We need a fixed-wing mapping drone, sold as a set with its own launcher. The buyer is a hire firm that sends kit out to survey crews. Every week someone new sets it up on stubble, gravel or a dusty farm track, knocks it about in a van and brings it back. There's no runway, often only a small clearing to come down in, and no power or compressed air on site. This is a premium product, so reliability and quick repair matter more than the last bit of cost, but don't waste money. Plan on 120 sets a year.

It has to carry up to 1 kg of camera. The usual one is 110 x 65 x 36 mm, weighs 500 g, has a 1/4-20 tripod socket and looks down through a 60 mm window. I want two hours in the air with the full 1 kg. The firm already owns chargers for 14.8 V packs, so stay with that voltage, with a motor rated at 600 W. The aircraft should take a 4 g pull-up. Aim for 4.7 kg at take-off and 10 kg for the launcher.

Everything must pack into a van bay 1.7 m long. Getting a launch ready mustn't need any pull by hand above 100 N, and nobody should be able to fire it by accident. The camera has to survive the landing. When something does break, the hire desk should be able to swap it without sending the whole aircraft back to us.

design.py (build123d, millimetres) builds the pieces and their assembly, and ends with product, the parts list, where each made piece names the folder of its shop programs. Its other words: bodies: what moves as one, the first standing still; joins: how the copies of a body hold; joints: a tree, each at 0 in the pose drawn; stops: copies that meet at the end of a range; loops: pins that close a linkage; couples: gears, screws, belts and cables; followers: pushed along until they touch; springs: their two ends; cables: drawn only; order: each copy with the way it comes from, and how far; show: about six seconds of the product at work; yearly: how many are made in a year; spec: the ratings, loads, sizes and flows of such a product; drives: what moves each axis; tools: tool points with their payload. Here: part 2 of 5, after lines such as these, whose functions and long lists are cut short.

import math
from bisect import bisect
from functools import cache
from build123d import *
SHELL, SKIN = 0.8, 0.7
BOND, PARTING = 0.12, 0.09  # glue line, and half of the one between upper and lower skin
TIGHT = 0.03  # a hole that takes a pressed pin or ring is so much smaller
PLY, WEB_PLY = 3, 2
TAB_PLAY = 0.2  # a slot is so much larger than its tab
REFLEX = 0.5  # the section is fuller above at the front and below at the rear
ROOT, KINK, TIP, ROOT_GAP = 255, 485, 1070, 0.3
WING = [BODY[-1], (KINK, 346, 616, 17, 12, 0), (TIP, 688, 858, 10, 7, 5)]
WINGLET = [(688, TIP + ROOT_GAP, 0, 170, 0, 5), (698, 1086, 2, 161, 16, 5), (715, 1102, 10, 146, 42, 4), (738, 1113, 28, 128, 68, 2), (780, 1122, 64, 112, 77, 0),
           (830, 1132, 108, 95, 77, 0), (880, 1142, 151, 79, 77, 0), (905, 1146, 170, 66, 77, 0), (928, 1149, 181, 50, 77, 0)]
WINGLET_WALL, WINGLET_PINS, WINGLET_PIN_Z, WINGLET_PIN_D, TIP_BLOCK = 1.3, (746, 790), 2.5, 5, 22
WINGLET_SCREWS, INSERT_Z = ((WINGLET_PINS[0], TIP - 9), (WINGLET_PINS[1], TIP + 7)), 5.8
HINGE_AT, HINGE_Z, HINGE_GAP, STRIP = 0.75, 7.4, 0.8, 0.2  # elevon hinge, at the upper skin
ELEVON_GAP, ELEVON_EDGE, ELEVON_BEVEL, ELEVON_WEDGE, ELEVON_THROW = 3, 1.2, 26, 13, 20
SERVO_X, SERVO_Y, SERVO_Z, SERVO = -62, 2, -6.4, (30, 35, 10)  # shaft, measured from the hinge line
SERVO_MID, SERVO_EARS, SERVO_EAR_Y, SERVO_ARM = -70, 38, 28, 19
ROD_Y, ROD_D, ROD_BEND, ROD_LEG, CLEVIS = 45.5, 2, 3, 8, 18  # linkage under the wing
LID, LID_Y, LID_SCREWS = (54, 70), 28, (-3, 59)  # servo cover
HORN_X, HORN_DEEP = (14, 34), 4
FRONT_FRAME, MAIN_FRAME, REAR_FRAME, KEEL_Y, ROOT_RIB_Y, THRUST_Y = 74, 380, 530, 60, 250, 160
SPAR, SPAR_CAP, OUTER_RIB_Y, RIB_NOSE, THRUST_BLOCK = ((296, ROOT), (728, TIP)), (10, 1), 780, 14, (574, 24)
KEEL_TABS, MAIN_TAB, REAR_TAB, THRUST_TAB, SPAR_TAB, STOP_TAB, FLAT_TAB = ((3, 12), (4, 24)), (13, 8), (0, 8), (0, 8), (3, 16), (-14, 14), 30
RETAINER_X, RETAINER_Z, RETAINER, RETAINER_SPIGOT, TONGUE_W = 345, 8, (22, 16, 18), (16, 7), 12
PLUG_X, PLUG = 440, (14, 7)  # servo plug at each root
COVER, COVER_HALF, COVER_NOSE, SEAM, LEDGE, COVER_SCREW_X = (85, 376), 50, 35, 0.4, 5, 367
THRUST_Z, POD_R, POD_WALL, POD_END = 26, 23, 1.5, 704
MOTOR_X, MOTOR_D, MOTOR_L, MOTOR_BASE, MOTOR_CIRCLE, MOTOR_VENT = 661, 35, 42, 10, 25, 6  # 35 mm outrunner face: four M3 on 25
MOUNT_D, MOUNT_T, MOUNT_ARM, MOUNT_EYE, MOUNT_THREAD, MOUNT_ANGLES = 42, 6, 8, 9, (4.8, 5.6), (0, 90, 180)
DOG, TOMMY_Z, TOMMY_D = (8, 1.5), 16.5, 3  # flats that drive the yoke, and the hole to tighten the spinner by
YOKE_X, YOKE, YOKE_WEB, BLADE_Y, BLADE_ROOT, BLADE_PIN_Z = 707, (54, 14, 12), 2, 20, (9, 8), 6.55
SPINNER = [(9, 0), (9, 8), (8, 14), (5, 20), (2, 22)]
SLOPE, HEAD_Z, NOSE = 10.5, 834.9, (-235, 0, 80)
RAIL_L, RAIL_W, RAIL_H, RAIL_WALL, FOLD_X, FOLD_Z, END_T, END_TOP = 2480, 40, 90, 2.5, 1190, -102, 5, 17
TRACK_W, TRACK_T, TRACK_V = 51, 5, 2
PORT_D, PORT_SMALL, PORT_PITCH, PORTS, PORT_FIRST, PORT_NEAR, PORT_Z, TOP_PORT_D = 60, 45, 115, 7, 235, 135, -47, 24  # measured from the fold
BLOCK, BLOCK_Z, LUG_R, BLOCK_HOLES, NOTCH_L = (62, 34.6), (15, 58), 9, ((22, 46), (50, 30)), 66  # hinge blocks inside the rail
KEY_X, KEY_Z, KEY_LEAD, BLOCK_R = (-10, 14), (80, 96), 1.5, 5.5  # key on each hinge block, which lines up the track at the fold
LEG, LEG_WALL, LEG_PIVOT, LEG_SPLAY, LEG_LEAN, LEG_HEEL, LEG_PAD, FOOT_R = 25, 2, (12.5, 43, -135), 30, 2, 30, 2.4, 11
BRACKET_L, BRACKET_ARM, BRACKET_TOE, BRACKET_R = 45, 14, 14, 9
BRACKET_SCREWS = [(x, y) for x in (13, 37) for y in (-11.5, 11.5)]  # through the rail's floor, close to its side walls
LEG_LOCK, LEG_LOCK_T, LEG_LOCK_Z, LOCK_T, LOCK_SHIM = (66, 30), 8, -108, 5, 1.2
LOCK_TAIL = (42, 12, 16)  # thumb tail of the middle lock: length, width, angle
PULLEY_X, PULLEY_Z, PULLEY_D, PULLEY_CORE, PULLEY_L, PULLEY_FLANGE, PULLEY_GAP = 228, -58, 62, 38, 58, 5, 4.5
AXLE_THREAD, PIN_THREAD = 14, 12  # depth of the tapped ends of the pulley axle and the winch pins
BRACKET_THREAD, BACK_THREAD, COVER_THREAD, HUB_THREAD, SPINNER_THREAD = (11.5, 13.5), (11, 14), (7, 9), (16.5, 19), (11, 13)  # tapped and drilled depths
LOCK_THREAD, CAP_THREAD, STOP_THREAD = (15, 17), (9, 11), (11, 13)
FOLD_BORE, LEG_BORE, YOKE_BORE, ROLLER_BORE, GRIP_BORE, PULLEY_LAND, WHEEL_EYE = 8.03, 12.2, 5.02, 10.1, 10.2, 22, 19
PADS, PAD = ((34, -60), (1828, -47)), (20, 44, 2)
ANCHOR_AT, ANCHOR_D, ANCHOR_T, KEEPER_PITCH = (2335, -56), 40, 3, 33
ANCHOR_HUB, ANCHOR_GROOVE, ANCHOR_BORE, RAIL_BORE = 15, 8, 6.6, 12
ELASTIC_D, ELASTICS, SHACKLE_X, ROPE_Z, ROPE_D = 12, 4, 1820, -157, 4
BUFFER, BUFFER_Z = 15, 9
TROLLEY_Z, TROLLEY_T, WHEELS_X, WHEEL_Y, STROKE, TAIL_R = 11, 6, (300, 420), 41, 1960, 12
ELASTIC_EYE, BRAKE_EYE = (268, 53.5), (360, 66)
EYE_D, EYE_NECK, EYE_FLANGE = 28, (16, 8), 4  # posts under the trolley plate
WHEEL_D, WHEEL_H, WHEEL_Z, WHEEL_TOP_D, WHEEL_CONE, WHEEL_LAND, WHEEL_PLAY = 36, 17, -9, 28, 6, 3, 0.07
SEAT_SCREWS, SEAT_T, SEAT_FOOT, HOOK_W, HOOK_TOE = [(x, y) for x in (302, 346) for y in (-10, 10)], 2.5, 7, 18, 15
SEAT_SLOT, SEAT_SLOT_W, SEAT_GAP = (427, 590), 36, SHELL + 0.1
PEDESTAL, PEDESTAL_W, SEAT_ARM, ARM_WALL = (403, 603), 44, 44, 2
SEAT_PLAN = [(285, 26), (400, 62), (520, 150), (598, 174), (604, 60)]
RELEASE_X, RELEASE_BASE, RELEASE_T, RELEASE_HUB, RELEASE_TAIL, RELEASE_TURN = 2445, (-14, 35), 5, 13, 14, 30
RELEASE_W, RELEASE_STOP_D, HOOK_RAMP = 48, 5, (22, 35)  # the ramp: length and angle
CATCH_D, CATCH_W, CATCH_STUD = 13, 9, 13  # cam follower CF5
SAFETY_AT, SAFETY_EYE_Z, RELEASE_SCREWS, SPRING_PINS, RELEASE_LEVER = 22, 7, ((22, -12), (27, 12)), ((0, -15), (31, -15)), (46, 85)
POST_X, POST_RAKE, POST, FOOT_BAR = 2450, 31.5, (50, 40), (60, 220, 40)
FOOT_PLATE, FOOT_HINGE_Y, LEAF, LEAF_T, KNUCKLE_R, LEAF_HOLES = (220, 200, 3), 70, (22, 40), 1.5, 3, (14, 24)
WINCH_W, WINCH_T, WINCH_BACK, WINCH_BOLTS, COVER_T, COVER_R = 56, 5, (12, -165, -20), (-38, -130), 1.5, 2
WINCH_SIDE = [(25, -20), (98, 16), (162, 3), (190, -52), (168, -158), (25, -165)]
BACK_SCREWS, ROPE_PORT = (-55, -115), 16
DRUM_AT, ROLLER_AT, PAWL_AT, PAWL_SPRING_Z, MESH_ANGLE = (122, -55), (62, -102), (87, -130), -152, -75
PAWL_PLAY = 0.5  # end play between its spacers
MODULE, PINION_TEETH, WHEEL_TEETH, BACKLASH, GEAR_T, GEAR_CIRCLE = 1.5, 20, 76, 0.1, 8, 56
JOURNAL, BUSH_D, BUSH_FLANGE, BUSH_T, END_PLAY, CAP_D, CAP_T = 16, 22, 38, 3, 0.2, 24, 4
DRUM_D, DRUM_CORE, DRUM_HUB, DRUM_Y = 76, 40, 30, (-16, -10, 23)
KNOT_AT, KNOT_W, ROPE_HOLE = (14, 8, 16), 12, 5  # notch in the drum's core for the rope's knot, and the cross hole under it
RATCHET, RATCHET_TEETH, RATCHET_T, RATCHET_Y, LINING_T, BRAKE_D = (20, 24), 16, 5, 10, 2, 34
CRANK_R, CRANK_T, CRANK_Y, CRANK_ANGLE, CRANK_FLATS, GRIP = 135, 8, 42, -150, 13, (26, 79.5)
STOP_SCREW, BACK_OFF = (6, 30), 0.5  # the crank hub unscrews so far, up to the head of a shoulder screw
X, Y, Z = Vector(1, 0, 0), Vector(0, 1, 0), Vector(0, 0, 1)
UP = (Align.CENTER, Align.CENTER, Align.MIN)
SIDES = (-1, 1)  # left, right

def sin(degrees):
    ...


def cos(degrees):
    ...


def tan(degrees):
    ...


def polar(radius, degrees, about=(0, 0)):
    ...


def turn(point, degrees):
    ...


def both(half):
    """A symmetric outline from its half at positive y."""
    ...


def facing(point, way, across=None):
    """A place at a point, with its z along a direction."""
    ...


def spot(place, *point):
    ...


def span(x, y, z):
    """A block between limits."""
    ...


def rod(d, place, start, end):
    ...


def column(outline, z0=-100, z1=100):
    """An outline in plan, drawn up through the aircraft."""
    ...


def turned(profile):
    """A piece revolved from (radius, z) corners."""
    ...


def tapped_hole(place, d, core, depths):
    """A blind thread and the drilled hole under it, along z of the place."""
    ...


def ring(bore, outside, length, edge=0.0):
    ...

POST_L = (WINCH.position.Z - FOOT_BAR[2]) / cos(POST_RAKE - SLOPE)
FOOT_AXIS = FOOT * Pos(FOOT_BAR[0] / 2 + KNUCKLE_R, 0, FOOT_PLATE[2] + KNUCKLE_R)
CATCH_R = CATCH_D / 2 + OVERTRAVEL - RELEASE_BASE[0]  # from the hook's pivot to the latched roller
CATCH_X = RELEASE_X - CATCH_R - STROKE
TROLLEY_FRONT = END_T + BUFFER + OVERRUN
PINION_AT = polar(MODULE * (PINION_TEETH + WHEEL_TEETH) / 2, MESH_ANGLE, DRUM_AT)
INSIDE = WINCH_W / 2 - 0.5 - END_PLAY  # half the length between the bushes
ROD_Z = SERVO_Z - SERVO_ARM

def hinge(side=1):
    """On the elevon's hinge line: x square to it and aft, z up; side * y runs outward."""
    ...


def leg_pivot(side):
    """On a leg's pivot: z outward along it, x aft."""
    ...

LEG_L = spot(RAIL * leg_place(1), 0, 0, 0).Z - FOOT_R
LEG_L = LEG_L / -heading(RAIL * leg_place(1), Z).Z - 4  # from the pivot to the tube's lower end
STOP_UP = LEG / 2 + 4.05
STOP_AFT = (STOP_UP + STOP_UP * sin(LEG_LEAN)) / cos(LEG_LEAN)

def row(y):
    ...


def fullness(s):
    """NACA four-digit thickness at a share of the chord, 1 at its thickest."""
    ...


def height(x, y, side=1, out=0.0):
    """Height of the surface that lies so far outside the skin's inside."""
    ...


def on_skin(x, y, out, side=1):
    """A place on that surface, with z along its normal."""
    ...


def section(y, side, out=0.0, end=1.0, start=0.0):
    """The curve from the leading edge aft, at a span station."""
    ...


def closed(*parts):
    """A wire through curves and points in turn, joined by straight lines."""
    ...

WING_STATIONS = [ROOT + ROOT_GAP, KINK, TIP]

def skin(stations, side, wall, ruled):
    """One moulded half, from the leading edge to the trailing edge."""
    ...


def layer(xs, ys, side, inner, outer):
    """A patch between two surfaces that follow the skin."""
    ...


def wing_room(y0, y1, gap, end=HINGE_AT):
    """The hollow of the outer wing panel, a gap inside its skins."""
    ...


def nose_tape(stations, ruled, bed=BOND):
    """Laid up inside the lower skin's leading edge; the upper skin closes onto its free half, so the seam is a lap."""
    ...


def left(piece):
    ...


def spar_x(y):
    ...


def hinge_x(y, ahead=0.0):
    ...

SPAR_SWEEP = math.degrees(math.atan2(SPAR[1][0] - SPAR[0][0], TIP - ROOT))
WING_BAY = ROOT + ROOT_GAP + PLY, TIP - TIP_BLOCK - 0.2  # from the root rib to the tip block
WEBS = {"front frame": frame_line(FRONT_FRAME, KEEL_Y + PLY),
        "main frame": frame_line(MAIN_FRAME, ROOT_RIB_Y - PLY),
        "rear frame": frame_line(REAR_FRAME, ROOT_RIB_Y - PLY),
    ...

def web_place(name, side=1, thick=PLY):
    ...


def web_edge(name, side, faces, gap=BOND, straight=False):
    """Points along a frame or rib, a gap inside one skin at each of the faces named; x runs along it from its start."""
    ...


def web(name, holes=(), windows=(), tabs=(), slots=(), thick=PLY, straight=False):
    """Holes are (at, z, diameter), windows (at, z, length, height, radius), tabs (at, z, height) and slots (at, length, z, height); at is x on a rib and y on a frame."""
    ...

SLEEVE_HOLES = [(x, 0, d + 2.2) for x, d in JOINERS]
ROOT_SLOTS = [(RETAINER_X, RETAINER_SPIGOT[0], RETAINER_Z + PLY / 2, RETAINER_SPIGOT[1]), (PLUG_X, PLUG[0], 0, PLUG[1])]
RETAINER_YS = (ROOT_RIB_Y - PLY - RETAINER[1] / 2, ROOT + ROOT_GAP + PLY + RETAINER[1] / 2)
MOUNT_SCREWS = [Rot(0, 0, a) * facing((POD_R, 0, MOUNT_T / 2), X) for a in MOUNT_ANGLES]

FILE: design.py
def make_motor_mount():
    """A cross with a short lower arm; the air and the motor's leads pass between the arms, ahead of the bell."""
    with BuildPart() as mount:
        with BuildSketch():
            Rectangle(MOUNT_D, MOUNT_ARM)
            Rectangle(MOUNT_ARM, MOUNT_D / 2, align=(Align.CENTER, Align.MIN))
            Rectangle(MOUNT_ARM, MOTOR_D)
            Circle(MOUNT_EYE / 2 + MOUNT_T)
            Circle(MOUNT_EYE / 2, mode=Mode.SUBTRACT)
        extrude(amount=MOUNT_T)
        with PolarLocations(MOTOR_CIRCLE / 2, 4):
            Hole(1.7)
        for place in MOUNT_SCREWS:
            add(tapped_hole(place * Pos(0, 0, MOUNT_D / 2 - POD_R) * Rot(180, 0, 0), 2.5, 2.05, MOUNT_THREAD), mode=Mode.SUBTRACT)
    return mount.part


YOKE_SLOT_X = BLADE_Y - BLADE_ROOT[0] / 2 + 0.85


def yoke_slot(side):
    with BuildSketch() as slot:
        SlotCenterPoint((side * (YOKE_SLOT_X + 7), 0), (side * YOKE_SLOT_X, 0), BLADE_ROOT[1] + 0.2)
    return slot.sketch


def yoke_plan():
    with BuildSketch() as plan:
        RectangleRounded(YOKE[0], YOKE[1], 2)
    return plan.sketch


def make_yoke():
    with BuildPart() as yoke:
        extrude(yoke_plan(), YOKE[2])
        Hole(YOKE_BORE / 2)
        Box(DOG[0], YOKE[1], DOG[1], align=UP, mode=Mode.SUBTRACT)
        with BuildSketch(Plane.XY.offset(YOKE_WEB)):
            for side in SIDES:
                add(yoke_slot(side))
        extrude(amount=YOKE[2], mode=Mode.SUBTRACT)
        for side in SIDES:
            add(rod(3 - TIGHT, facing((side * BLADE_Y, 0, BLADE_PIN_Z), Y), -10, 10), mode=Mode.SUBTRACT)
    return yoke.part


def spinner_blank():
    return turned([(0, 0), *SPINNER, (0, SPINNER[-1][1])])


def make_spinner():
    """The propeller's nut, which its drag draws tight."""
    with BuildPart() as spinner:
        add(spinner_blank())
        add(tapped_hole(Pos(), 5, 4.2, SPINNER_THREAD), mode=Mode.SUBTRACT)
        add(rod(TOMMY_D, facing((0, 0, TOMMY_Z), Y), -10, 10), mode=Mode.SUBTRACT)
    return spinner.part


# ---------------------------------------------------------------- Wings
def elevon_cut():
    """Where the skins end ahead of the elevon."""
    ys = (KINK, TIP + 15)
    return [(hinge_x(ys[0], HINGE_GAP / 2) + 100, ys[0]), (hinge_x(ys[1]) + 100, ys[1]), *[(hinge_x(y, HINGE_GAP / 2), y) for y in ys[::-1]]]


def lid_plan(grow):
    with BuildSketch() as plan:
        with Locations(Pos(0, 0, -HINGE_Z) * hinge() * Pos(SERVO_MID, LID_Y)):
            RectangleRounded(LID[0] + 2 * grow, LID[1] + 2 * grow, 7 + grow)
    return plan.sketch


def wing_openings(side):
    with BuildSketch() as plan:
        if side > 0:
            add(lid_plan(SEAM))
            with Locations((RETAINER_X, RETAINER_YS[1])):
                Circle(3.25)
            with Locations(WINGLET_SCREWS[0]):
                Circle(2.5)
        else:
            with Locations(Pos(0, 0, -HINGE_Z) * hinge() * Pos(SERVO_X, ROD_Y - 4.5)):
                SlotOverall(30, 7)  # servo arm
    return plan.sketch


def elevon_plan():
    with BuildSketch() as plan:
        Polygon(*elevon_cut(), align=None)
        fillet(plan.vertices().sort_by(Axis.X)[0], 2.2)
    return plan.sketch


@cache
def wing_skin(side):
    with BuildPart() as panel:
        add(skin(WING_STATIONS, side, SKIN, True))
        extrude(wing_openings(side), 50, both=True, mode=Mode.SUBTRACT)
        add(column(elevon_plan()), mode=Mode.SUBTRACT)
    return panel.part


def make_right_upper_skin():
    return wing_skin(1)


def make_right_lower_skin():
    return wing_skin(-1)


def make_left_upper_skin():
    return left(wing_skin(1))


def make_left_lower_skin():
    return left(wing_skin(-1))


@cache
def make_right_wing_tape():
    start, end = WING_BAY
    return nose_tape([start + (KINK - start) * k / 3 for k in range(3)] + [KINK + (end - KINK) * k / 8 for k in range(9)], True)


def spar_slot(name, z=-25, high=50):
    """Where the swept spar crosses a rib; the ribs are halved over it from above."""
    y = WEBS[name][0][1] - PLY / 2
    return spar_x(y) + PLY / 2 / cos(SPAR_SWEEP), PLY / cos(SPAR_SWEEP) + PLY * tan(SPAR_SWEEP), z, high


def spar_slots(name):
    """The halving, and a notch for each cap."""
    x, y = spar_slot(name)[0], WEBS[name][0][1] - PLY / 2
    wide = SPAR_CAP[0] / cos(SPAR_SWEEP) + PLY * tan(SPAR_SWEEP)
    return [spar_slot(name), *[(x, wide, height(x, y, side), 2 * SPAR_CAP[1] + 0.8) for side in SIDES]]


def make_root_rib():
    return web("root rib", SLEEVE_HOLES, [(262, 4, 40, 18, 8), (478, 0, 34, 12, 5)], slots=[*ROOT_SLOTS, spar_slot("root rib", *SPAR_TAB)])


def make_joiner_rib():
    return web("joiner rib", SLEEVE_HOLES + [(PLUG_X + 6, 0, 10), (478, 0, 12)], slots=spar_slots("joiner rib"))


def make_kink_rib():
    return web("kink rib", [(PLUG_X + 30, 1, 12)], slots=spar_slots("kink rib"))


def make_outer_rib():
    return web("outer rib", slots=spar_slots("outer rib"))


CAP_FACES = [(PLY + side * SPAR_CAP[0]) / 2 for side in SIDES]


def cap_line(side, under=0):
    return [(u, z - side * under) for u, z in web_edge("spar", side, CAP_FACES, BOND / 2, True)]


def make_spar():
    """The web between the caps. Its tab in the root rib and its halving with the joiner rib hand the wing's bending to the sleeves."""
    lower, upper = [cap_line(side, SPAR_CAP[1]) for side in SIDES]
    with BuildPart() as spar:
        with BuildSketch():
            Polygon(*lower, *upper[::-1], align=None)
            with Locations((0, SPAR_TAB[0])):
                Rectangle(2 * PLY / cos(SPAR_SWEEP), SPAR_TAB[1])
            for name in ("joiner rib", "kink rib", "outer rib"):
                x, wide, _, high = spar_slot(name)
                with Locations((spot(web_place("spar").inverse(), x, WEBS[name][0][1] - PLY / 2, 0).X, 0)):
                    Rectangle(wide + TAB_PLAY, high, align=(Align.CENTER, Align.MIN), mode=Mode.SUBTRACT)
        extrude(amount=PLY)
    return spar.part


def spar_cap(side):
    """Carbon strip under the upper (1) or lower (-1) skin: 60 MPa at 4 g."""
    with BuildPart() as cap:
        with BuildSketch(Plane.XY.offset(CAP_FACES[0])):
            Polygon(*[*cap_line(side, SPAR_CAP[1]), *cap_line(side)[::-1]][::side], align=None)
            with Locations(cap_line(side)[0], cap_line(side)[-1]):
                Rectangle(4, 4, mode=Mode.SUBTRACT)  # clear of root rib and tip block
        extrude(amount=SPAR_CAP[0])
    return cap.part


def make_rear_web():
    return web("rear web", thick=WEB_PLY, straight=True)


def elevon_corners():
    """In plan on the hinge line: nose and trailing edge, at the inner and the outer end."""
    ends = [(hinge_x(y, -HINGE_GAP / 2), y) for y in (KINK + ELEVON_GAP, TIP - ELEVON_GAP)]
    corners = [ends[0], (row(ends[0][1])[1], ends[0][1]), (row(ends[1][1])[1], ends[1][1]), ends[1]]
    return [tuple(spot(hinge().inverse(), x, y, 0))[:2] for x, y in corners]


def elevon_underside():
    """The plane of the underside, with x along the trailing edge and z outward."""
    a, b = [Vector(*p, -ELEVON_EDGE) for p in elevon_corners()[1:3]]
    along = (b - a).normalized()
    aft = along.cross(Z)
    return Plane(a, along, aft * sin(ELEVON_WEDGE) - Z * cos(ELEVON_WEDGE))


@cache
def make_right_elevon():
    with BuildPart() as elevon:
        with BuildSketch():
            Polygon(*elevon_corners(), align=None)
        extrude(amount=-20)
        split(bisect_by=elevon_underside(), keep=Keep.BOTTOM)
        split(bisect_by=Plane((HINGE_GAP / 2, 0, -0.5), Y, (cos(ELEVON_BEVEL), 0, sin(ELEVON_BEVEL))))
        with BuildSketch(Plane.XY.offset(-HORN_DEEP)):
            with Locations((sum(HORN_X) / 2, ROD_Y)):
                SlotCenterToCenter(HORN_X[1] - HORN_X[0], WEB_PLY + 0.2)
        extrude(amount=-20, mode=Mode.SUBTRACT)
    return elevon.part


def make_left_elevon():
    return left(make_right_elevon())


def make_horn():
    with BuildPart() as horn:
        with BuildSketch():
            Polygon((HORN_X[0], -HORN_DEEP - 0.1), (HORN_X[0], -15), (-2.2, ROD_Z + 2.7), (1.7, ROD_Z - 3), (HORN_X[1], -11), (HORN_X[1], -HORN_DEEP - 0.1), align=None)
            with Locations((0, ROD_Z)):
                Circle(3.6)
                Circle(1.1, mode=Mode.SUBTRACT)
        extrude(amount=WEB_PLY)
    return horn.part


ROD_L = -SERVO_X - CLEVIS + 6


def make_pushrod():
    """From the servo arm aft to the clevis; the bent leg points inboard."""
    with BuildPart() as pushrod:
        with BuildLine():
            FilletPolyline((ROD_L, 0), (0, 0), (0, -ROD_LEG), radius=ROD_BEND)
        with BuildSketch(Plane.YZ.offset(ROD_L)):
            Circle(ROD_D / 2)
        sweep()
    return pushrod.part


def lid_screws():
    return [on_skin(*tuple(spot(hinge(), SERVO_MID, y, 0))[:2], SKIN + 0.15) for y in LID_SCREWS]


@cache
def make_right_servo_frame():
    ys, bed = (KINK + 2, KINK + 125), SERVO_Z - 0.75
    bar = span((SERVO_MID - 40, SERVO_MID + 40), (SERVO_EAR_Y - 4, SERVO_EAR_Y + 4), (-40, 20))
    posts = [rod(7, place, -40, 5) for place in lid_screws()]
    with BuildPart() as frame:
        add(wing_room(*ys, BOND))
        add(column(lid_plan(4)), mode=Mode.INTERSECT)
        add((wing_room(ys[0] - 1, ys[1] + 1, 2.2) + column(lid_plan(-3))).cut(bar.moved(hinge()), *posts), mode=Mode.SUBTRACT)
        for half, floor in ((LID[0] / 2 - 3.5, bed), (SERVO[0] / 2 + 0.3, SERVO_Z - SERVO[2] / 2 - 0.2)):
            add(span((SERVO_MID - half, SERVO_MID + half), (SERVO_EAR_Y - 5, SERVO_EAR_Y + 5), (floor, 30)).moved(hinge()), mode=Mode.SUBTRACT)
        for side in SIDES:
            add(rod(1.7, hinge() * Pos(SERVO_MID + side * SERVO_EARS / 2, SERVO_EAR_Y, bed), -7, 0), mode=Mode.SUBTRACT)
        for place in lid_screws():
            add(rod(1.7, place, -9, 0), mode=Mode.SUBTRACT)
    return frame.part


def make_left_servo_frame():
    return left(make_right_servo_frame())


@cache
def make_right_servo_cover():
    wires = [closed(section(y, 1, SKIN + 0.15), section(y, 1, -BOND + 0.05).reversed()) for y in (KINK + 2, KINK + 125)]
    with BuildPart() as cover:
        add(Solid.make_loft(wires, True))
        add(column(lid_plan(0)), mode=Mode.INTERSECT)
        for place in lid_screws():
            add(rod(2.4, place, -3, 1), mode=Mode.SUBTRACT)
    return cover.part


def make_left_servo_cover():
    return left(make_right_servo_cover())


def winglet_pin(x):
    return facing((x, TIP, WINGLET_PIN_Z), Y)


def set_screw_hole(at):
    """Takes a heat-set M3 insert above a winglet pin."""
    return rod(3.2, Pos(*at), WINGLET_PIN_Z, 20) + rod(4, Pos(*at), INSERT_Z, 20)


@cache
def make_right_tip_block():
    with BuildPart() as block:
        add(wing_room(TIP - TIP_BLOCK, TIP, BOND, HINGE_AT - 0.01))
        for x in WINGLET_PINS:
            add(rod(WINGLET_PIN_D + 0.2, winglet_pin(x), -18.2, 1), mode=Mode.SUBTRACT)
        add(span((WINGLET_PINS[0] + 8, WINGLET_PINS[1] - 8), (TIP - 30, TIP - 2), (-1.5, 7.5)), mode=Mode.SUBTRACT)
        add(set_screw_hole(WINGLET_SCREWS[0]), mode=Mode.SUBTRACT)
    return block.part


def make_left_tip_block():
    return left(make_right_tip_block())


def winglet_body(wall):
    _, _, above, below, _ = WING[-1][1:]
    wires = []
    for x, y, z, chord, cant, rise in WINGLET:
        place, size = Pos(x, y, z) * Rot(cant, 0, 0), chord / WINGLET[0][3]
        first, last = (0.04, 0.8) if wall else (0, 1)
        curves = []
        for side, depth in ((1, above), (-1, below)):
            points = []
            for k in range(13):
                s = first + (last - first) * (1 - cos(180 * k / 12)) / 2
                flesh = depth * size * fullness(s) * (1 + side * REFLEX * (0.3 - s)) + SKIN * min(1, math.sqrt(30 * s)) - wall
                points.append(spot(place, s * chord - SKIN * (1 - 2 * s), 0, side * flesh + rise * s))
            curves.append(Edge.make_spline(points[::side], parameters=list(range(13))))
        wires.append(closed(*curves))
    return Solid.make_loft(wires)


@cache
def make_right_winglet():
    tip = span((0, 1000), (TIP, TIP + 100), (WINGLET[-2][2], 200))
    bosses = [span((x - 5, x + 5), (TIP - 2, TIP + 17), (-20, 30)) for x in WINGLET_PINS]
    root_ribs = [span(xs, (TIP - 2, TIP + 4), (-20, 30)) for xs in ((0, WINGLET_PINS[0]), (WINGLET_PINS[1], 1000))]  # powder leaves between them
    with BuildPart() as winglet:
        add(winglet_body(0))
        add(winglet_body(WINGLET_WALL).cut(tip, *bosses, *root_ribs), mode=Mode.SUBTRACT)
        for x in WINGLET_PINS:
            add(rod(WINGLET_PIN_D + 0.2, winglet_pin(x), -1, 12.2), mode=Mode.SUBTRACT)
        add(set_screw_hole(WINGLET_SCREWS[1]), mode=Mode.SUBTRACT)
    return winglet.part


def make_left_winglet():
    return left(make_right_winglet())


# ---------------------------------------------------------------- Rail
def rail_section():
    """Outline and hollow of the extrusion as (y, z) corners; the V edges of the track carry the trolley."""
    y, w = TRACK_W / 2, RAIL_W / 2
    half = [(w, -RAIL_H), (w, -TRACK_T), (y - TRACK_V, -TRACK_T), (y, TRACK_V - TRACK_T), (y, -TRACK_V), (y - TRACK_V, 0)]
    room = [(w - RAIL_WALL, RAIL_WALL - RAIL_H), (w - RAIL_WALL, -RAIL_WALL)]
    return [side + [(-a, b) for a, b in side[::-1]] for side in (half, room)]


def rail_ports(way):
    """Lightening holes in the sides of the front (-1) or rear (1) half: x, diameter. The front half has one fewer, clear of the pulley axle."""
    return [(FOLD_X + way * PORT_NEAR, PORT_SMALL)] + [(FOLD_X + way * (PORT_FIRST + k * PORT_PITCH), PORT_D) for k in range(PORTS - (way < 0))]


def rail_side_holes(way):
    """For the hinge block, and last the bore for the pulley axle or the brake anchors."""
    bore = (PULLEY_X, PULLEY_Z) if way < 0 else ANCHOR_AT
    return [(FOLD_X + way * x, FOLD_Z + z, 6.6) for x, z in BLOCK_HOLES] + [(*bore, RAIL_BORE)]


def rail_top_holes(way):
    if way < 0:
        return [(x, y, 11) for x, y in BRACKET_SCREWS]  # for the screws and their key
    return [(RELEASE_X + x, y, 5.5) for x, y in RELEASE_SCREWS] + [(RELEASE_X, 0, 13), (RELEASE_X + SAFETY_AT, 0, 8.2)]


RAIL_ENDS = {-1: (END_T, FOLD_X), 1: (FOLD_X, RAIL_L)}


def lug_notch():
    with BuildSketch() as notch:
        with Locations((FOLD_X, 0)):
            RectangleRounded(2 * NOTCH_L, RAIL_W - 2 * RAIL_WALL, 4.5)
    return notch.sketch


def rail_half(way):
    start, end = RAIL_ENDS[way]
    with BuildPart() as rail:
        with BuildSketch(Plane.YZ.offset(start)):
            for corners, mode in zip(rail_section(), (Mode.ADD, Mode.SUBTRACT)):
                Polygon(*corners, align=None, mode=mode)
        extrude(amount=end - start)
        with BuildSketch(Plane.XZ):
            for x, z, d in [(x, PORT_Z, d) for x, d in rail_ports(way)] + rail_side_holes(way):
                with Locations((x, z)):
                    Circle(d / 2)
        extrude(amount=RAIL_W, both=True, mode=Mode.SUBTRACT)
        with BuildSketch():
            for x, y, d in [(x, 0, TOP_PORT_D) for x, _ in rail_ports(way)] + rail_top_holes(way):
                with Locations((x, y)):
                    Circle(d / 2)
        extrude(amount=-RAIL_WALL, mode=Mode.SUBTRACT)
        with BuildSketch(Plane.XY.offset(-RAIL_H)):
            add(lug_notch())
            if way < 0:
                with Locations(*BRACKET_SCREWS):
                    Circle(3.3)
        extrude(amount=RAIL_WALL, mode=Mode.SUBTRACT)
    return rail.part


def make_front_rail():
    return rail_half(-1)


def make_rear_rail():
    return rail_half(1)


def make_end_plate():
    with BuildPart() as plate:
        with BuildSketch() as outline:
            Polygon((-RAIL_W / 2, -RAIL_H), (RAIL_W / 2, -RAIL_H), (RAIL_W / 2, END_TOP), (-RAIL_W / 2, END_TOP), align=None)
            fillet(outline.vertices().group_by(Axis.Y)[-1], 10)
        extrude(amount=END_T)
        with Locations((0, BUFFER_Z)):
            Hole(2)  # M4
    return plate.part


BLOCK_STEP = BLOCK[1] / 2 + 0.1


def hinge_block_outline():
    """Its underside is a long ramp, over which the shackle slides as it passes under the rail."""
    heel = Vector(BLOCK[0], BLOCK_Z[0])
    tangent = math.degrees(math.atan2(heel.Y, heel.X) - math.acos(LUG_R / heel.length))
    neck = (0.1, LUG_R / sin(45))
    key = [(KEY_X[1], BLOCK_Z[1]), (KEY_X[1], KEY_Z[1]), (KEY_X[0], KEY_Z[1]), (KEY_X[0], KEY_Z[0]), (neck[0], KEY_Z[0])]
    with BuildSketch() as outline:
        with BuildLine():
            lug = CenterArc((0, 0), LUG_R, 135, 225 + tangent)
            Polyline(lug @ 1, heel, (BLOCK[0], BLOCK_Z[1]), *key, neck, lug @ 0)
        make_face()
        fillet([outline.vertices().sort_by_distance((*corner, 0))[0] for corner in (key[0], key[-1], neck)], BLOCK_R)
    return outline.sketch


def make_hinge_block():
    """Two alike, turned against each other, make the rail's middle hinge; as it shuts, each key enters between the other key and the other half's wall."""
    with BuildPart() as block:
        extrude(hinge_block_outline(), BLOCK[1], dir=-Z)
        for ys in ((-20, BLOCK_Z[0]), (BLOCK_Z[1], KEY_Z[1])):
            add(span((-20, BLOCK[0]), ys, (-BLOCK_STEP, 0)), mode=Mode.SUBTRACT)
        chamfer(block.edges().filter_by(Axis.Y).group_by(Axis.X)[0], KEY_LEAD)
        Hole(FOLD_BORE / 2)
        with Locations(*BLOCK_HOLES):
            Hole(3)  # M6
    return block.part


def make_middle_lock():
    reach = 2 * BLOCK_HOLES[0][0]
    with BuildPart() as lock:
        with BuildSketch() as outline:
            SlotCenterPoint((-reach / 2 - 6, 2), (0, 2), 24)
            SlotCenterPoint(polar(LOCK_TAIL[0] / 2, LOCK_TAIL[2]), (0, 0), LOCK_TAIL[1])
            Circle(4.1, mode=Mode.SUBTRACT)
            SlotArc(CenterArc((0, 0), reach, 180, 25, mode=Mode.PRIVATE), 8.3, mode=Mode.SUBTRACT)
        extrude(amount=LOCK_T)
    return lock.part


def make_rubber_pad():
    with BuildPart() as pad:
        with BuildSketch():
            RectangleRounded(PAD[0], PAD[1], 3)
        extrude(amount=PAD[2])
    return pad.part


ANCHOR_FACE = ANCHOR_GROOVE + ANCHOR_T
KEEPERS = [Pos(side * KEEPER_PITCH / 2, 0, ANCHOR_FACE) for side in SIDES]


def brake_anchor_blank():
    spigot, end = RAIL_BORE / 2 - 0.05, 0.05 - RAIL_W / 2
    return turned([(ANCHOR_BORE / 2, end), (spigot - 0.5, end), (spigot, end + 0.5), (spigot, 0), (ANCHOR_HUB / 2, 0), (ANCHOR_HUB / 2, ANCHOR_GROOVE),
                   (ANCHOR_D / 2 - 0.5, ANCHOR_GROOVE), (ANCHOR_D / 2, ANCHOR_GROOVE + 0.5), (ANCHOR_D / 2, ANCHOR_FACE), (ANCHOR_BORE / 2, ANCHOR_FACE)])


def make_brake_anchor():
    """The brake rope's spliced eye lies round its hub, shut in by the disc and two keeper screws; the spigots of both anchors meet inside the rail."""
    with BuildPart() as anchor:
        add(brake_anchor_blank())
        with Locations(*KEEPERS):
            Hole(1.5)  # M3
    return anchor.part


# ---------------------------------------------------------------- Legs and pulleys
LEG_FACE = LEG / 2 + LEG_PAD


def bracket_outline():
    """Seen from the rear: y across, z up."""
    corner = lambda up, inward: tuple(spot(leg_pivot(1), 0, 0, -LEG_FACE - inward) + Vector(0, -sin(LEG_SPLAY), cos(LEG_SPLAY)) * up)[1:]
    waist, foot = corner(36, 0), corner(-BRACKET_TOE, BRACKET_ARM)
    half = [foot, corner(-BRACKET_TOE, 0), waist, (RAIL_W / 2, waist[1] + (RAIL_W / 2 - waist[0]) / tan(LEG_SPLAY)), (RAIL_W / 2, -RAIL_H)]
    crotch = (0, foot[1] + foot[0] / tan(LEG_SPLAY))
    with BuildSketch() as outline:
        Polygon(crotch, *half, *[(-y, z) for y, z in half[::-1]], align=None)
        fillet([outline.vertices().sort_by_distance((*p, 0))[0] for p in (crotch, waist, (-waist[0], waist[1]))], BRACKET_R)
    return outline.sketch


def leg_stop(side):
    """The dowel that the leg's heel meets when spread, and its shank when stowed."""
    return leg_pivot(side) * Pos(STOP_AFT, side * -STOP_UP, -LEG_FACE)


def make_head_bracket():
    with BuildPart() as bracket:
        extrude(Plane.YZ * bracket_outline(), BRACKET_L, dir=X)
        for side in SIDES:
            add(rod(10, leg_pivot(side), -LEG_FACE - BRACKET_ARM - 1, 0), mode=Mode.SUBTRACT)  # M10
            add(rod(8 - TIGHT, leg_stop(side), -BRACKET_ARM - 1, 1), mode=Mode.SUBTRACT)
        for x, y in BRACKET_SCREWS:
            add(tapped_hole(facing((x, y, -RAIL_H), -Z), 6, 5, BRACKET_THREAD), mode=Mode.SUBTRACT)
        add(tapped_hole(facing((0, 0, LEG_LOCK_Z), X), 8, 6.8, LOCK_THREAD), mode=Mode.SUBTRACT)
    return bracket.part


def make_leg():
    with BuildPart() as leg:
        with BuildSketch(Plane.XY.offset(-LEG_HEEL)):
            RectangleRounded(LEG, LEG, 1)
            Rectangle(LEG - 2 * LEG_WALL, LEG - 2 * LEG_WALL, mode=Mode.SUBTRACT)
        extrude(amount=LEG_HEEL + LEG_L)
        add(rod(LEG_BORE, facing((0, 0, 0), Y), -LEG, LEG), mode=Mode.SUBTRACT)
    return leg.part


def make_leg_pad():
    """Lies between leg and bracket. The spreading leg presses its heel on it, so that the pivot screw is pulled and not bent"""
    with BuildPart() as pad:
        with BuildSketch():
            with Locations((-LEG_PIVOT[0], -BRACKET_TOE)):
                RectangleRounded(BRACKET_L, BRACKET_TOE + LEG_HEEL, 2, align=Align.MIN)
            Circle(LEG_BORE / 2, mode=Mode.SUBTRACT)
            with Locations((STOP_AFT, STOP_UP)):
                Circle(4.1, mode=Mode.SUBTRACT)
        extrude(amount=LEG_PAD)
    return pad.part


def make_leg_lock():
    """Lies across the heels of both legs; a quarter turn frees them."""
    with BuildPart() as lock:
        with BuildSketch():
            SlotOverall(*LEG_LOCK)
            Circle(5.1, mode=Mode.SUBTRACT)
        extrude(amount=LEG_LOCK_T)
    return lock.part


def wheel_bore(d, deep, land, length):
    """Inside corners for a bearing at each end, from the far end back."""
    return [(d / 2 + 0.4, length), (d / 2, length - 0.4), (d / 2, length - deep), (land / 2, length - deep), (land / 2, deep), (d / 2, deep), (d / 2, 0.4), (d / 2 + 0.4, 0)]


def make_pulley():
    rim, core = PULLEY_D / 2, PULLEY_CORE / 2
    return turned([(rim - 0.5, 0), (rim, 0.5), (rim, PULLEY_FLANGE), (core, PULLEY_FLANGE), (core, PULLEY_L - PULLEY_FLANGE), (rim, PULLEY_L - PULLEY_FLANGE),
                   (rim, PULLEY_L - 0.5), (rim - 0.5, PULLEY_L), *wheel_bore(28 - 2 * TIGHT, 8, PULLEY_LAND, PULLEY_L)])  # bearing 6001


AXLE_L = 2 * (RAIL_W / 2 + PULLEY_GAP + PULLEY_L) - 1


def tapped_pin(d, length, thread, core, deep):
    with BuildPart() as pin:
        add(ring(0, d, length, 0.5))
        for place in (Pos(), facing((0, 0, length), -Z)):
            add(tapped_hole(place, thread, core, (deep, deep + 3)), mode=Mode.SUBTRACT)
    return pin.part


def make_pulley_axle():
    return tapped_pin(11.98, AXLE_L, 6, 5, AXLE_THREAD)


def make_pulley_spacer():
    return ring(12.2, 16, PULLEY_GAP)


def make_pulley_sleeve():
    return ring(12.2, 16, PULLEY_L - 16)


AXLE_CAP = [(3.3, 0), (8, 0), (8, 1), (13, 1), (13, 3), (12, 4), (3.3, 4)]


def make_axle_cap():
    return turned(AXLE_CAP)


# ---------------------------------------------------------------- Trolley and release
EYES = [(x, side * y) for x, y in (ELASTIC_EYE, BRAKE_EYE) for side in SIDES]


def make_trolley_plate():
    """Its two horns pass either side of the end plate."""
    (horn_x, horn_y), (ear_x, ear_y), (a, b), edge = ELASTIC_EYE, BRAKE_EYE, WHEELS_X, EYE_D / 2
    half = [(TROLLEY_FRONT, RAIL_W / 2 + 4), (horn_x - edge, horn_y - edge), (horn_x - edge, horn_y + edge), (horn_x + edge, horn_y + edge), (a + 22, WHEEL_Y + 8),
            (ear_x - 10, ear_y + edge), (ear_x + 10, ear_y + edge), (b + 12, WHEEL_Y + 12), (b + 14, 19), (CATCH_X, TAIL_R)]
    with BuildPart() as plate:
        with BuildSketch() as outline:
            Polygon(*both(half), align=None)
            fillet(outline.vertices().filter_by(lambda v: v.X < CATCH_X - 1), 8)
            with Locations((CATCH_X, 0)):
                Circle(TAIL_R)
            with Locations(*EYES, *[(x, side * WHEEL_Y) for x in WHEELS_X for side in SIDES]):
                Circle(4.25, mode=Mode.SUBTRACT)
            with Locations((b - 26, 0)):
                RectangleRounded(40, 50, 12, mode=Mode.SUBTRACT)
        extrude(amount=TROLLEY_T)
        with Locations(*SEAT_SCREWS, (CATCH_X, 0)):
            Hole(2.5)  # M5, and the catch's stud
    return plate.part


EYE_Z, EYE_L = TROLLEY_Z - EYE_NECK[1] / 2, EYE_NECK[1] + EYE_FLANGE


def make_elastic_post():
    """z runs down from the trolley plate, which closes its neck. It is screwed on through closed eyes that cannot pass its flange: two wire strops, or a brake rope."""
    r, neck = EYE_D / 2, EYE_NECK[0] / 2
    return turned([(4, 0), (neck, 0), (neck, EYE_NECK[1]), (r - 1, EYE_NECK[1]), (r, EYE_NECK[1] + 1), (r, EYE_L - 1), (r - 1, EYE_L), (4, EYE_L)])  # M8


WHEEL_ROOT = WHEEL_Y - TRACK_W / 2 - 0.25
WHEEL_MID = -TRACK_T / 2 - WHEEL_Z
WHEEL_TIP = TRACK_T / 2 - TRACK_V - 0.25 + WHEEL_PLAY  # half the width of the groove's floor

def make_trolley_wheel():
    rim = WHEEL_D / 2
    mouth = WHEEL_TIP + rim - WHEEL_ROOT
    return turned([(rim - 0.5, 0), (rim, 0.5), (rim, WHEEL_MID - mouth), (WHEEL_ROOT, WHEEL_MID - WHEEL_TIP), (WHEEL_ROOT, WHEEL_MID + WHEEL_TIP), (rim, WHEEL_MID + mouth),
                   (rim, WHEEL_H - WHEEL_CONE), (WHEEL_TOP_D / 2, WHEEL_H), *wheel_bore(22 - TIGHT / 2, 7, WHEEL_EYE, WHEEL_H)])  # bearing 608


def make_wheel_spacer():
    return ring(8.2, 12, WHEEL_LAND)


def seat_hook(side):
    return Pos(row(THRUST_Y)[1] + SHELL, side * THRUST_Y, 0) * Rot(0, 0, side * HOOK_TOE)


SEAT_Z = TROLLEY_Z + TROLLEY_T - NOSE[2]
SEAT_POSTS = [(x - NOSE[0], y) for x, y in SEAT_SCREWS]
SEAT_PATCH, SEAT_UNDER = ((SEAT_PLAN[0][0] - 5, SEAT_PLAN[-1][0] + 2), (-180, 180), -1), SEAT_GAP + SEAT_T + BOND
ARM_X = PEDESTAL[1] - SEAT_ARM


def seat_slot(start, end):
    with BuildSketch() as plan:
        with Locations(((start + end) / 2, 0)):
            RectangleRounded(end - start, SEAT_SLOT_W, 3)
    return plan.sketch


def seat_plan():
    with BuildSketch() as plan:
        Polygon(*both(SEAT_PLAN), align=None)
        fillet(plan.vertices(), 14)
    return plan.sketch


def make_seat():
    """Follows the belly."""
    with BuildPart() as seat:
        add(layer(*SEAT_PATCH, SEAT_GAP, SEAT_GAP + SEAT_T))
        add(column(seat_plan()), mode=Mode.INTERSECT)
        extrude(seat_slot(*SEAT_SLOT), 100, dir=-Z, mode=Mode.SUBTRACT)
    return seat.part


def seat_arm(wall):
    """The right arm, from the pedestal out to its hook; with a wall, its hollow."""
    ends = ((PEDESTAL_W / 2 - 3 * wall, SEAT_Z + 4), (THRUST_Y + 2 - 9 * wall, -21 - 2 * wall))
    return Solid.make_loft([Wire.make_polygon([(ARM_X + wall, y, z + wall), (PEDESTAL[1] - wall, y, z + wall), (PEDESTAL[1] - wall, y, 0), (ARM_X + wall, y, 0)]) for y, z in ends], True)


def right_hook():
    """Pushes on the trailing edge, and holds it down."""
    with BuildPart() as hook:
        with BuildSketch(Plane(seat_hook(1) * Rot(90, 0, 0))) as outline:
            Polygon((-50, -21), (4, -15), (15, -3), (12, 11), (-22, 23), (-72, 23), (-72, 16), (-24, 14), (0.15, 4), (0.15, -2.6), (-50, -7), align=None)
            fillet(outline.vertices().filter_by(lambda v: v.X > 2 or -23 < v.X < -21), 12)
            fillet(outline.vertices().group_by(Axis.X)[0], 3)
        extrude(amount=HOOK_W / 2, both=True)
    return hook.part


def make_seat_pedestal():
    """One piece with both hooks and their hollow arms, so that no glue carries the launch thrust."""
    foot = TROLLEY_FRONT - NOSE[0]
    arm, hollow = seat_arm(0) + right_hook(), seat_arm(ARM_WALL) - layer(*SEAT_PATCH, SEAT_UNDER + ARM_WALL, lambda x, y: 1)
    with BuildPart() as pedestal:
        with BuildSketch(Plane.XZ):
            Polygon((PEDESTAL[0], 0), (PEDESTAL[0], SEAT_Z + 14), (foot - 30, SEAT_Z + 3), (foot, SEAT_Z + 3), (foot, SEAT_Z), (PEDESTAL[1], SEAT_Z), (PEDESTAL[1], 0), align=None)
        extrude(amount=PEDESTAL_W / 2, both=True)
        add([arm, arm.mirror(Plane.XZ)])
        add(layer(*SEAT_PATCH, SEAT_UNDER, lambda x, y: 1), mode=Mode.SUBTRACT)
        add([hollow, hollow.mirror(Plane.XZ)], mode=Mode.SUBTRACT)
        for ends in ((SEAT_SLOT[0], ARM_X - ARM_WALL), (ARM_X + ARM_WALL, SEAT_SLOT[1])):
            extrude(seat_slot(*ends), -SEAT_Z - SEAT_FOOT, dir=-Z, mode=Mode.SUBTRACT)
        extrude(seat_slot(SEAT_SLOT[0], foot - 30), -SEAT_Z, dir=-Z, mode=Mode.SUBTRACT)
        for post in SEAT_POSTS:
            add(rod(5.5, Pos(*post), SEAT_Z, 0), mode=Mode.SUBTRACT)
    return pedestal.part


RELEASE_STOPS = [turn((17, way * (RELEASE_TAIL + RELEASE_STOP_D + 0.1) / 2), angle) for way, angle in ((1, 0), (-1, -RELEASE_TURN))]


def make_release_base():
    with BuildPart() as base:
        with BuildSketch():
            with Locations((sum(RELEASE_BASE) / 2, 0)):
                RectangleRounded(RELEASE_BASE[1] - RELEASE_BASE[0], RELEASE_W, 3)
            with Locations((SAFETY_AT, 0)):
                Circle(4.1, mode=Mode.SUBTRACT)
        extrude(amount=RELEASE_T)
        Hole(3)  # M6
        with Locations(*RELEASE_STOPS):
            Hole((RELEASE_STOP_D - TIGHT) / 2)
        with Locations(SPRING_PINS[1]):
            Hole((3 - TIGHT) / 2)
        with Locations(*[(*p, RELEASE_T) for p in RELEASE_SCREWS]):
            CounterSinkHole(2.75, 5.6, counter_sink_angle=90)
    return base.part


def make_release_hook():
    """Its face is an arc about the pivot, so the elastics cannot open it; the ramp lets the trolley's roller click in."""
    face = CATCH_R + CATCH_D / 2 + 0.02
    tip = polar(face + 2, 188)
    with BuildPart() as hook:
        with BuildSketch() as outline:
            with BuildLine():
                catch = CenterArc((0, 0), face, 189, -31)
                Polyline(catch @ 0, tip, polar(HOOK_RAMP[0], 180 - HOOK_RAMP[1], tip), polar(face + 20, 163), polar(face + 8, 125), polar(RELEASE_HUB - 2, 95), polar(RELEASE_HUB - 2, 158), catch @ 1)
            make_face()
            Circle(RELEASE_HUB)
            SlotCenterPoint((SAFETY_AT / 2, 0), (SAFETY_AT, 0), RELEASE_TAIL)
            SlotCenterPoint(polar(RELEASE_LEVER[0] / 2, RELEASE_LEVER[1]), polar(*RELEASE_LEVER), 12)
            SlotCenterPoint((0, SPRING_PINS[0][1] / 2), SPRING_PINS[0], 9)
            fillet(outline.vertices().filter_by(lambda v: abs(Vector(v).length - RELEASE_HUB) < 0.01 or (Vector(v) - catch @ 1).length < 0.01), 1)
            with Locations(polar(*RELEASE_LEVER)):
                Circle(2.5, mode=Mode.SUBTRACT)  # lanyard
            with Locations((SAFETY_AT, 0)):
                Circle(4.1, mode=Mode.SUBTRACT)
        extrude(amount=RELEASE_T)
        Hole(4.05)
        with Locations(SPRING_PINS[0]):
            Hole((3 - TIGHT) / 2)
    return hook.part


SAFETY_PIN = [(0, -22), (3, -22), (3.98, -20.5), (3.98, 0), (7, 0), (7, 11), (6, 12), (3, 12), (3, 15), (0, 15)]


def make_safety_pin():
    """Ball-lock pin, drawn with its balls in; let go, its button spreads them under the rail's top wall."""
    with BuildPart() as pin:
        add(turned(SAFETY_PIN))
        add(rod(3, facing((0, 0, SAFETY_EYE_Z), X), 4, 8), mode=Mode.SUBTRACT)  # tether
    return pin.part


# Coil springs: wire, outside diameter, fitted length, free length, active coils
RELEASE_SPRING, PAWL_SPRING = (0.8, 7, SPRING_PINS[1][0] - 3, 21.5, 14), (0.9, 9, 47, 58, 14)


def coil(wire, outer, fitted, *_):
    return ring(outer - 2 * wire, outer, fitted)


def make_release_spring():
    return coil(*RELEASE_SPRING)


def make_pawl_spring():
    return coil(*PAWL_SPRING)


# ---------------------------------------------------------------- Rear post and foot
def rope_z(x):
    """Height on the post at which the rope crosses a face."""
    return (ROPE_Z + RAIL_H - x * sin(POST_RAKE)) / cos(POST_RAKE)


def post_holes(side):
    return [(z, 8.5 if side > 0 else ROPE_PORT) for z in WINCH_BOLTS] + [(rope_z(side * (POST[0] - RAIL_WALL) / 2), ROPE_PORT)]


def make_post():
    with BuildPart() as post:
        with BuildSketch(Plane.XY.offset(30)):
            RectangleRounded(*POST, 1)
            Rectangle(POST[0] - 2 * RAIL_WALL, POST[1] - 2 * RAIL_WALL, mode=Mode.SUBTRACT)
        extrude(amount=-POST_L - 60)
        split(bisect_by=Plane((0, 0, 0), z_dir=(sin(POST_RAKE), 0, cos(POST_RAKE))), keep=Keep.BOTTOM)
        split(bisect_by=Plane((0, 0, -POST_L), z_dir=(sin(POST_RAKE - SLOPE), 0, cos(POST_RAKE - SLOPE))))
        for side in SIDES:
            for z, d in post_holes(side):
                add(rod(d, facing((0, 0, z), X * side), 0, POST[0]), mode=Mode.SUBTRACT)
    return post.part


FOOT_SCREWS = [side * FOOT_HINGE_Y + k * LEAF_HOLES[1] / 2 for side in SIDES for k in SIDES]
FOOT_SCREW_Z = FOOT_AXIS.position.Z + LEAF_HOLES[0] - FOOT_BAR[2] / 2


def make_foot_bar():
    with BuildPart() as bar:
        with BuildSketch(Plane.XZ):
            RectangleRounded(FOOT_BAR[0], FOOT_BAR[2], 1)
            Rectangle(FOOT_BAR[0] - 2 * RAIL_WALL, FOOT_BAR[2] - 2 * RAIL_WALL, mode=Mode.SUBTRACT)
        extrude(amount=FOOT_BAR[1] / 2, both=True)
        for y in FOOT_SCREWS:
            add(rod(4.5, facing((0, y, FOOT_SCREW_Z), X), 0, FOOT_BAR[0]), mode=Mode.SUBTRACT)
    return bar.part


def make_foot_plate():
    with BuildPart() as plate:
        with BuildSketch():
            with Locations((FOOT_PLATE[0] / 2 + 1, 0)):
                RectangleRounded(FOOT_PLATE[0], FOOT_PLATE[1], 6)
            with Locations((FOOT_PLATE[0] - 82, 0)):
                RectangleRounded(80, 84, 8, mode=Mode.SUBTRACT)
        extrude(amount=FOOT_PLATE[2])
        with Locations(*[facing((LEAF_HOLES[0], y, 0), -Z) for y in FOOT_SCREWS]):
            CounterSinkHole(2.25, 4.5, counter_sink_angle=90)
    return plate.part


# ---------------------------------------------------------------- Winch
BACK_X = POST[0] / 2 + WINCH_BACK[0] / 2


def edge_place(k, part):
    """On the k-th edge of the winch's side, with z outward; a share of the way along it."""
    a, b = Vector(WINCH_SIDE[k]), Vector(WINCH_SIDE[k + 1])
    return facing(a + (b - a) * part, Z.cross(b - a), (b - a).normalized())


COVER_FIXINGS = [edge_place(0, 0.6), edge_place(3, 0.4)]


def make_winch_side():
    with BuildPart() as side:
        with BuildSketch() as outline:
            Polygon(*WINCH_SIDE[::-1], align=None)
            fillet(outline.vertices(), COVER_R + 1)
            with Locations(ROLLER_AT, PAWL_AT, *[(BACK_X, z) for z in BACK_SCREWS]):
                Circle(2.75, mode=Mode.SUBTRACT)
        extrude(amount=WINCH_T)
        with Locations(DRUM_AT, PINION_AT):
            Hole(BUSH_D / 2)
        for place in COVER_FIXINGS:
            add(tapped_hole(Pos(0, 0, WINCH_T / 2) * place * Rot(180, 0, 0), 3, 2.5, COVER_THREAD), mode=Mode.SUBTRACT)
    return side.part


PAWL_Y = RATCHET_Y + RATCHET_T / 2


def make_winch_back():
    thick, low, high = WINCH_BACK
    with BuildPart() as back:
        add(span((-thick / 2, thick / 2), (-WINCH_W / 2, WINCH_W / 2), (low, high)))
        for z, d in [(z, 8) for z in WINCH_BOLTS] + [(rope_z(BACK_X), ROPE_PORT)]:
            add(rod(d, facing((0, 0, z), X), -thick, thick), mode=Mode.SUBTRACT)  # M8, and the rope's way
        add(rod(PAWL_SPRING[1] + 1, facing((0, PAWL_Y, PAWL_SPRING_Z), X), 0, thick), mode=Mode.SUBTRACT)
        for place in [facing((0, side * WINCH_W / 2, z), -Y * side) for z in BACK_SCREWS for side in SIDES]:
            add(tapped_hole(place, 5, 4.2, BACK_THREAD), mode=Mode.SUBTRACT)
    return back.part


COVER_LINE = [tuple(edge_place(0, 0.15).position)[:2], *WINCH_SIDE[1:4], tuple(edge_place(3, 0.6).position)[:2]]
COVER_W = WINCH_W + 2 * (WINCH_T + COVER_T)
COVER_ROWS = [(COVER_W + side * (WINCH_W + WINCH_T)) / 2 for side in SIDES]


def make_winch_cover():
    with BuildPart() as cover:
        with BuildSketch():
            with BuildLine():
                FilletPolyline(*COVER_LINE, radius=COVER_R)
                offset(amount=COVER_T, side=Side.LEFT)
            make_face()
        extrude(amount=COVER_W, dir=Z)
        for place in COVER_FIXINGS:
            for z in COVER_ROWS:
                add(rod(3.2, Pos(0, 0, z) * place, -1, 3), mode=Mode.SUBTRACT)
    return cover.part


BUSH = [(JOURNAL / 2, -WINCH_T - 0.5), (BUSH_D / 2 - 0.5, -WINCH_T - 0.5), (BUSH_D / 2 + 0.02, -WINCH_T), (BUSH_D / 2 + 0.02, 0), (BUSH_FLANGE / 2, 0),
        (BUSH_FLANGE / 2, BUSH_T - 1), (BUSH_FLANGE / 2 - 1, BUSH_T), (JOURNAL / 2, BUSH_T)]


def make_winch_bush():
    return turned(BUSH)


SHAFT_END, RUNNING = WINCH_W / 2 + WINCH_T + BUSH_T + END_PLAY, JOURNAL / 2 - 0.025
DRUM_SHAFT = [(0, -SHAFT_END), (RUNNING - 0.5, -SHAFT_END), (RUNNING, 0.5 - SHAFT_END), (RUNNING, -INSIDE + 1), (JOURNAL / 2 + 0.02, -INSIDE + 2),
              (JOURNAL / 2 + 0.02, INSIDE - 2), (RUNNING, INSIDE - 1), (RUNNING, SHAFT_END - 0.5), (RUNNING - 0.5, SHAFT_END), (0, SHAFT_END)]


def cap_hole(side):
    return tapped_hole(facing((0, 0, side * SHAFT_END), -Z * side), 4, 3.3, CAP_THREAD)


def make_drum_shaft():
    with BuildPart() as shaft:
        add(turned(DRUM_SHAFT))
        for side in SIDES:
            add(cap_hole(side), mode=Mode.SUBTRACT)
    return shaft.part


def shaft_cap_blank():
    return turned([(0, 0), (CAP_D / 2, 0), (CAP_D / 2, CAP_T - 1), (CAP_D / 2 - 1, CAP_T), (0, CAP_T)])


def make_shaft_cap():
    with BuildPart() as cap:
        add(shaft_cap_blank())
        with Locations((0, 0, CAP_T)):
            CounterSinkHole(2.25, 4.5, counter_sink_angle=90)
    return cap.part


def drum_blank():
    seat, near, far = DRUM_Y
    return turned([(JOURNAL / 2, -INSIDE), (DRUM_HUB / 2 - 0.5, -INSIDE), (DRUM_HUB / 2 - 0.02, 0.5 - INSIDE), (DRUM_HUB / 2 - 0.02, seat), (DRUM_D / 2, seat), (DRUM_D / 2, near),
                   (DRUM_CORE / 2, near), (DRUM_CORE / 2, far), (DRUM_D / 2, far), (DRUM_D / 2, INSIDE), (JOURNAL / 2, INSIDE)])


def make_drum():
    """The rope's end passes through the core beside the shaft, and its knot lies in a notch."""
    seat, near, _ = DRUM_Y
    with BuildPart() as drum:
        add(drum_blank())
        for k in range(4):
            add(rod(5, Pos(*polar(GEAR_CIRCLE / 2, 90 * k)), seat, near), mode=Mode.SUBTRACT)  # M5
        with BuildSketch(Plane(facing(KNOT_AT, Y))):
            SlotCenterPoint((KNOT_W / 2, 0), (0, 0), KNOT_W)
        extrude(amount=DRUM_CORE / 2, mode=Mode.SUBTRACT)
        add(rod(ROPE_HOLE, facing(KNOT_AT, Y), -DRUM_CORE, 0), mode=Mode.SUBTRACT)
    return drum.part


def gear_outline(teeth):
    """Involute teeth of 20 degrees, one centred on x."""
    pitch = MODULE * teeth / 2
    base, root, tip = pitch * cos(20), pitch - 1.25 * MODULE, pitch + MODULE
    involute = lambda r: math.degrees(math.sqrt(max((r / base) ** 2 - 1, 0)) - math.acos(min(base / r, 1)))
    half = lambda r: 90 / teeth - math.degrees(BACKLASH / 2 / pitch) + involute(pitch) - involute(r)
    start = max(base, root)
    radii = [start + (tip - start) * k / 4 for k in range(5)]
    parts = []
    for k in range(teeth):
        flanks = [[Vector(polar(r, 360 * k / teeth + way * half(r))) for r in radii[::-way]] for way in SIDES]
        feet = [Vector(polar(root, 360 * k / teeth + way * half(root))) for way in SIDES]
        parts += [feet[0], *[Edge.make_three_point_arc(*flank[::2]) for flank in flanks], feet[1]]
    return Face(closed(*parts))


def make_gear_wheel():
    with BuildPart() as wheel:
        extrude(gear_outline(WHEEL_TEETH), GEAR_T)
        Hole(DRUM_HUB / 2)
        with PolarLocations(GEAR_CIRCLE / 2, 4):
            Hole(2.75)
    return wheel.part


PINION_END, BRAKE_Y = DRUM_Y[0] + 1, RATCHET_Y - LINING_T
HUB_Y = RATCHET_Y + RATCHET_T + LINING_T
STUD_END, HUB_FLANGE, HUB_SEAT = HUB_Y + 14, INSIDE - 3 * BACK_OFF, CRANK_Y + CRANK_T - 0.5
HUB_END = STUD_END + STOP_SCREW[1] - BACK_OFF
PINION_SHAFT = [(0, -SHAFT_END), (RUNNING - 0.5, -SHAFT_END), (RUNNING, 0.5 - SHAFT_END), (RUNNING, -INSIDE), (10, -INSIDE), (10, BRAKE_Y - 4), (BRAKE_D / 2, BRAKE_Y - 4),
                (BRAKE_D / 2, BRAKE_Y), (RUNNING, BRAKE_Y), (RUNNING, HUB_Y - 0.5), (4, HUB_Y - 0.5), (4, HUB_Y + 2.5), (5, HUB_Y + 3.5), (5, STUD_END - 1), (4, STUD_END), (0, STUD_END)]


def make_pinion_shaft():
    """The crank hub screws onto its M10 end and clamps the ratchet between two linings: a load brake."""
    with BuildPart() as shaft:
        add(turned(PINION_SHAFT))
        extrude(Pos(0, 0, -INSIDE) * gear_outline(PINION_TEETH), PINION_END + INSIDE)
        add(tapped_hole(facing((0, 0, STUD_END), -Z), 5, 4.2, STOP_THREAD), mode=Mode.SUBTRACT)
        add(cap_hole(-1), mode=Mode.SUBTRACT)
    return shaft.part


HUB_BORE = STOP_SCREW[0] + 0.5
CRANK_HUB = [(HUB_BORE / 2, HUB_Y), (BRAKE_D / 2, HUB_Y), (BRAKE_D / 2, HUB_FLANGE), (RUNNING, HUB_FLANGE), (RUNNING, HUB_SEAT), (4.8, HUB_SEAT), (4.8, HUB_SEAT + 2),
             (6, HUB_SEAT + 3), (6, HUB_END - 1), (5, HUB_END), (HUB_BORE / 2, HUB_END)]


def make_crank_hub():
    """Cranked back, it opens the brake by a third of a turn, meets the stop screw and takes the shaft along, clear of its bush."""
    with BuildPart() as hub:
        add(turned(CRANK_HUB))
        add(tapped_hole(Pos(0, 0, HUB_Y), 10, 8.5, HUB_THREAD), mode=Mode.SUBTRACT)
        for side in SIDES:
            add(span((-10, 10), sorted((side * CRANK_FLATS / 2, side * 10)), (CRANK_Y, CRANK_Y + CRANK_T)), mode=Mode.SUBTRACT)
    return hub.part


def make_crank_arm():
    with BuildPart() as arm:
        with BuildSketch():
            with BuildLine():
                Polyline((0, -16), (CRANK_R, -11))
                ThreePointArc((CRANK_R, -11), (CRANK_R + 11, 0), (CRANK_R, 11))
                Polyline((CRANK_R, 11), (0, 16))
                ThreePointArc((0, 16), (-16, 0), (0, -16))
            make_face()
        extrude(amount=CRANK_T)
        with BuildSketch():
            Circle(JOURNAL / 2 + 0.1)
            Rectangle(20, CRANK_FLATS + 0.2, mode=Mode.INTERSECT)
        extrude(amount=CRANK_T, mode=Mode.SUBTRACT)
        with Locations((CRANK_R, 0)):
            Hole(4)  # M8
    return arm.part


def make_crank_grip():
    return ring(GRIP_BORE, *GRIP, 2)


def make_brake_lining():
    return ring(JOURNAL + 0.4, BRAKE_D, LINING_T)


def make_ratchet():
    """Its steep faces look clockwise, seen from the left."""
    with BuildPart() as ratchet:
        with BuildSketch():
            Polygon(*[polar(r, 360 * k / RATCHET_TEETH) for k in range(RATCHET_TEETH) for r in RATCHET], align=None)
        extrude(amount=RATCHET_T)
        Hole(JOURNAL / 2)
    return ratchet.part


PAWL_TOOTH = -112.5  # the tooth that the pawl holds


def make_pawl():
    """About its pivot; the curved lever hangs below the winch."""
    centre = Vector(PINION_AT) - Vector(PAWL_AT)
    tip = [tuple(centre + Vector(turn(p, PAWL_TOOTH + 90)))[:2] for p in ((-0.08, -25.5), (-0.08, -RATCHET[0] - 0.12), (-10, -23))]
    seat = (BACK_X + PAWL_SPRING[2] - PAWL_AT[0], PAWL_SPRING_Z - PAWL_AT[1])
    with BuildPart() as pawl:
        with BuildSketch():
            Circle(10)
            Polygon((3, -8), (tip[0][0] - 8, tip[0][1] - 4), *tip, (3, 8), align=None)
            with BuildLine():
                Polyline((seat[0], seat[1] - 8), (seat[0], 0), (5, 0), (3, seat[1] - 8))
                RadiusArc((3, seat[1] - 8), (26, -76), -60)
                Line((26, -76), (22, -81))
                RadiusArc((22, -81), (seat[0], seat[1] - 8), 66)
            make_face()
            with Locations(seat):
                Rectangle(12, 4)  # spigot for the spring
        extrude(amount=RATCHET_T)
        Hole(ROLLER_BORE / 2)
    return pawl.part


def make_winch_pin():
    return tapped_pin(9.95, WINCH_W, 5, 4.2, PIN_THREAD)


PAWL_SPACERS = (WINCH_W / 2 + RATCHET_Y - PAWL_PLAY / 2, WINCH_W / 2 - RATCHET_Y - RATCHET_T - PAWL_PLAY / 2)


def make_long_spacer():
    return ring(10.2, 14, PAWL_SPACERS[0])
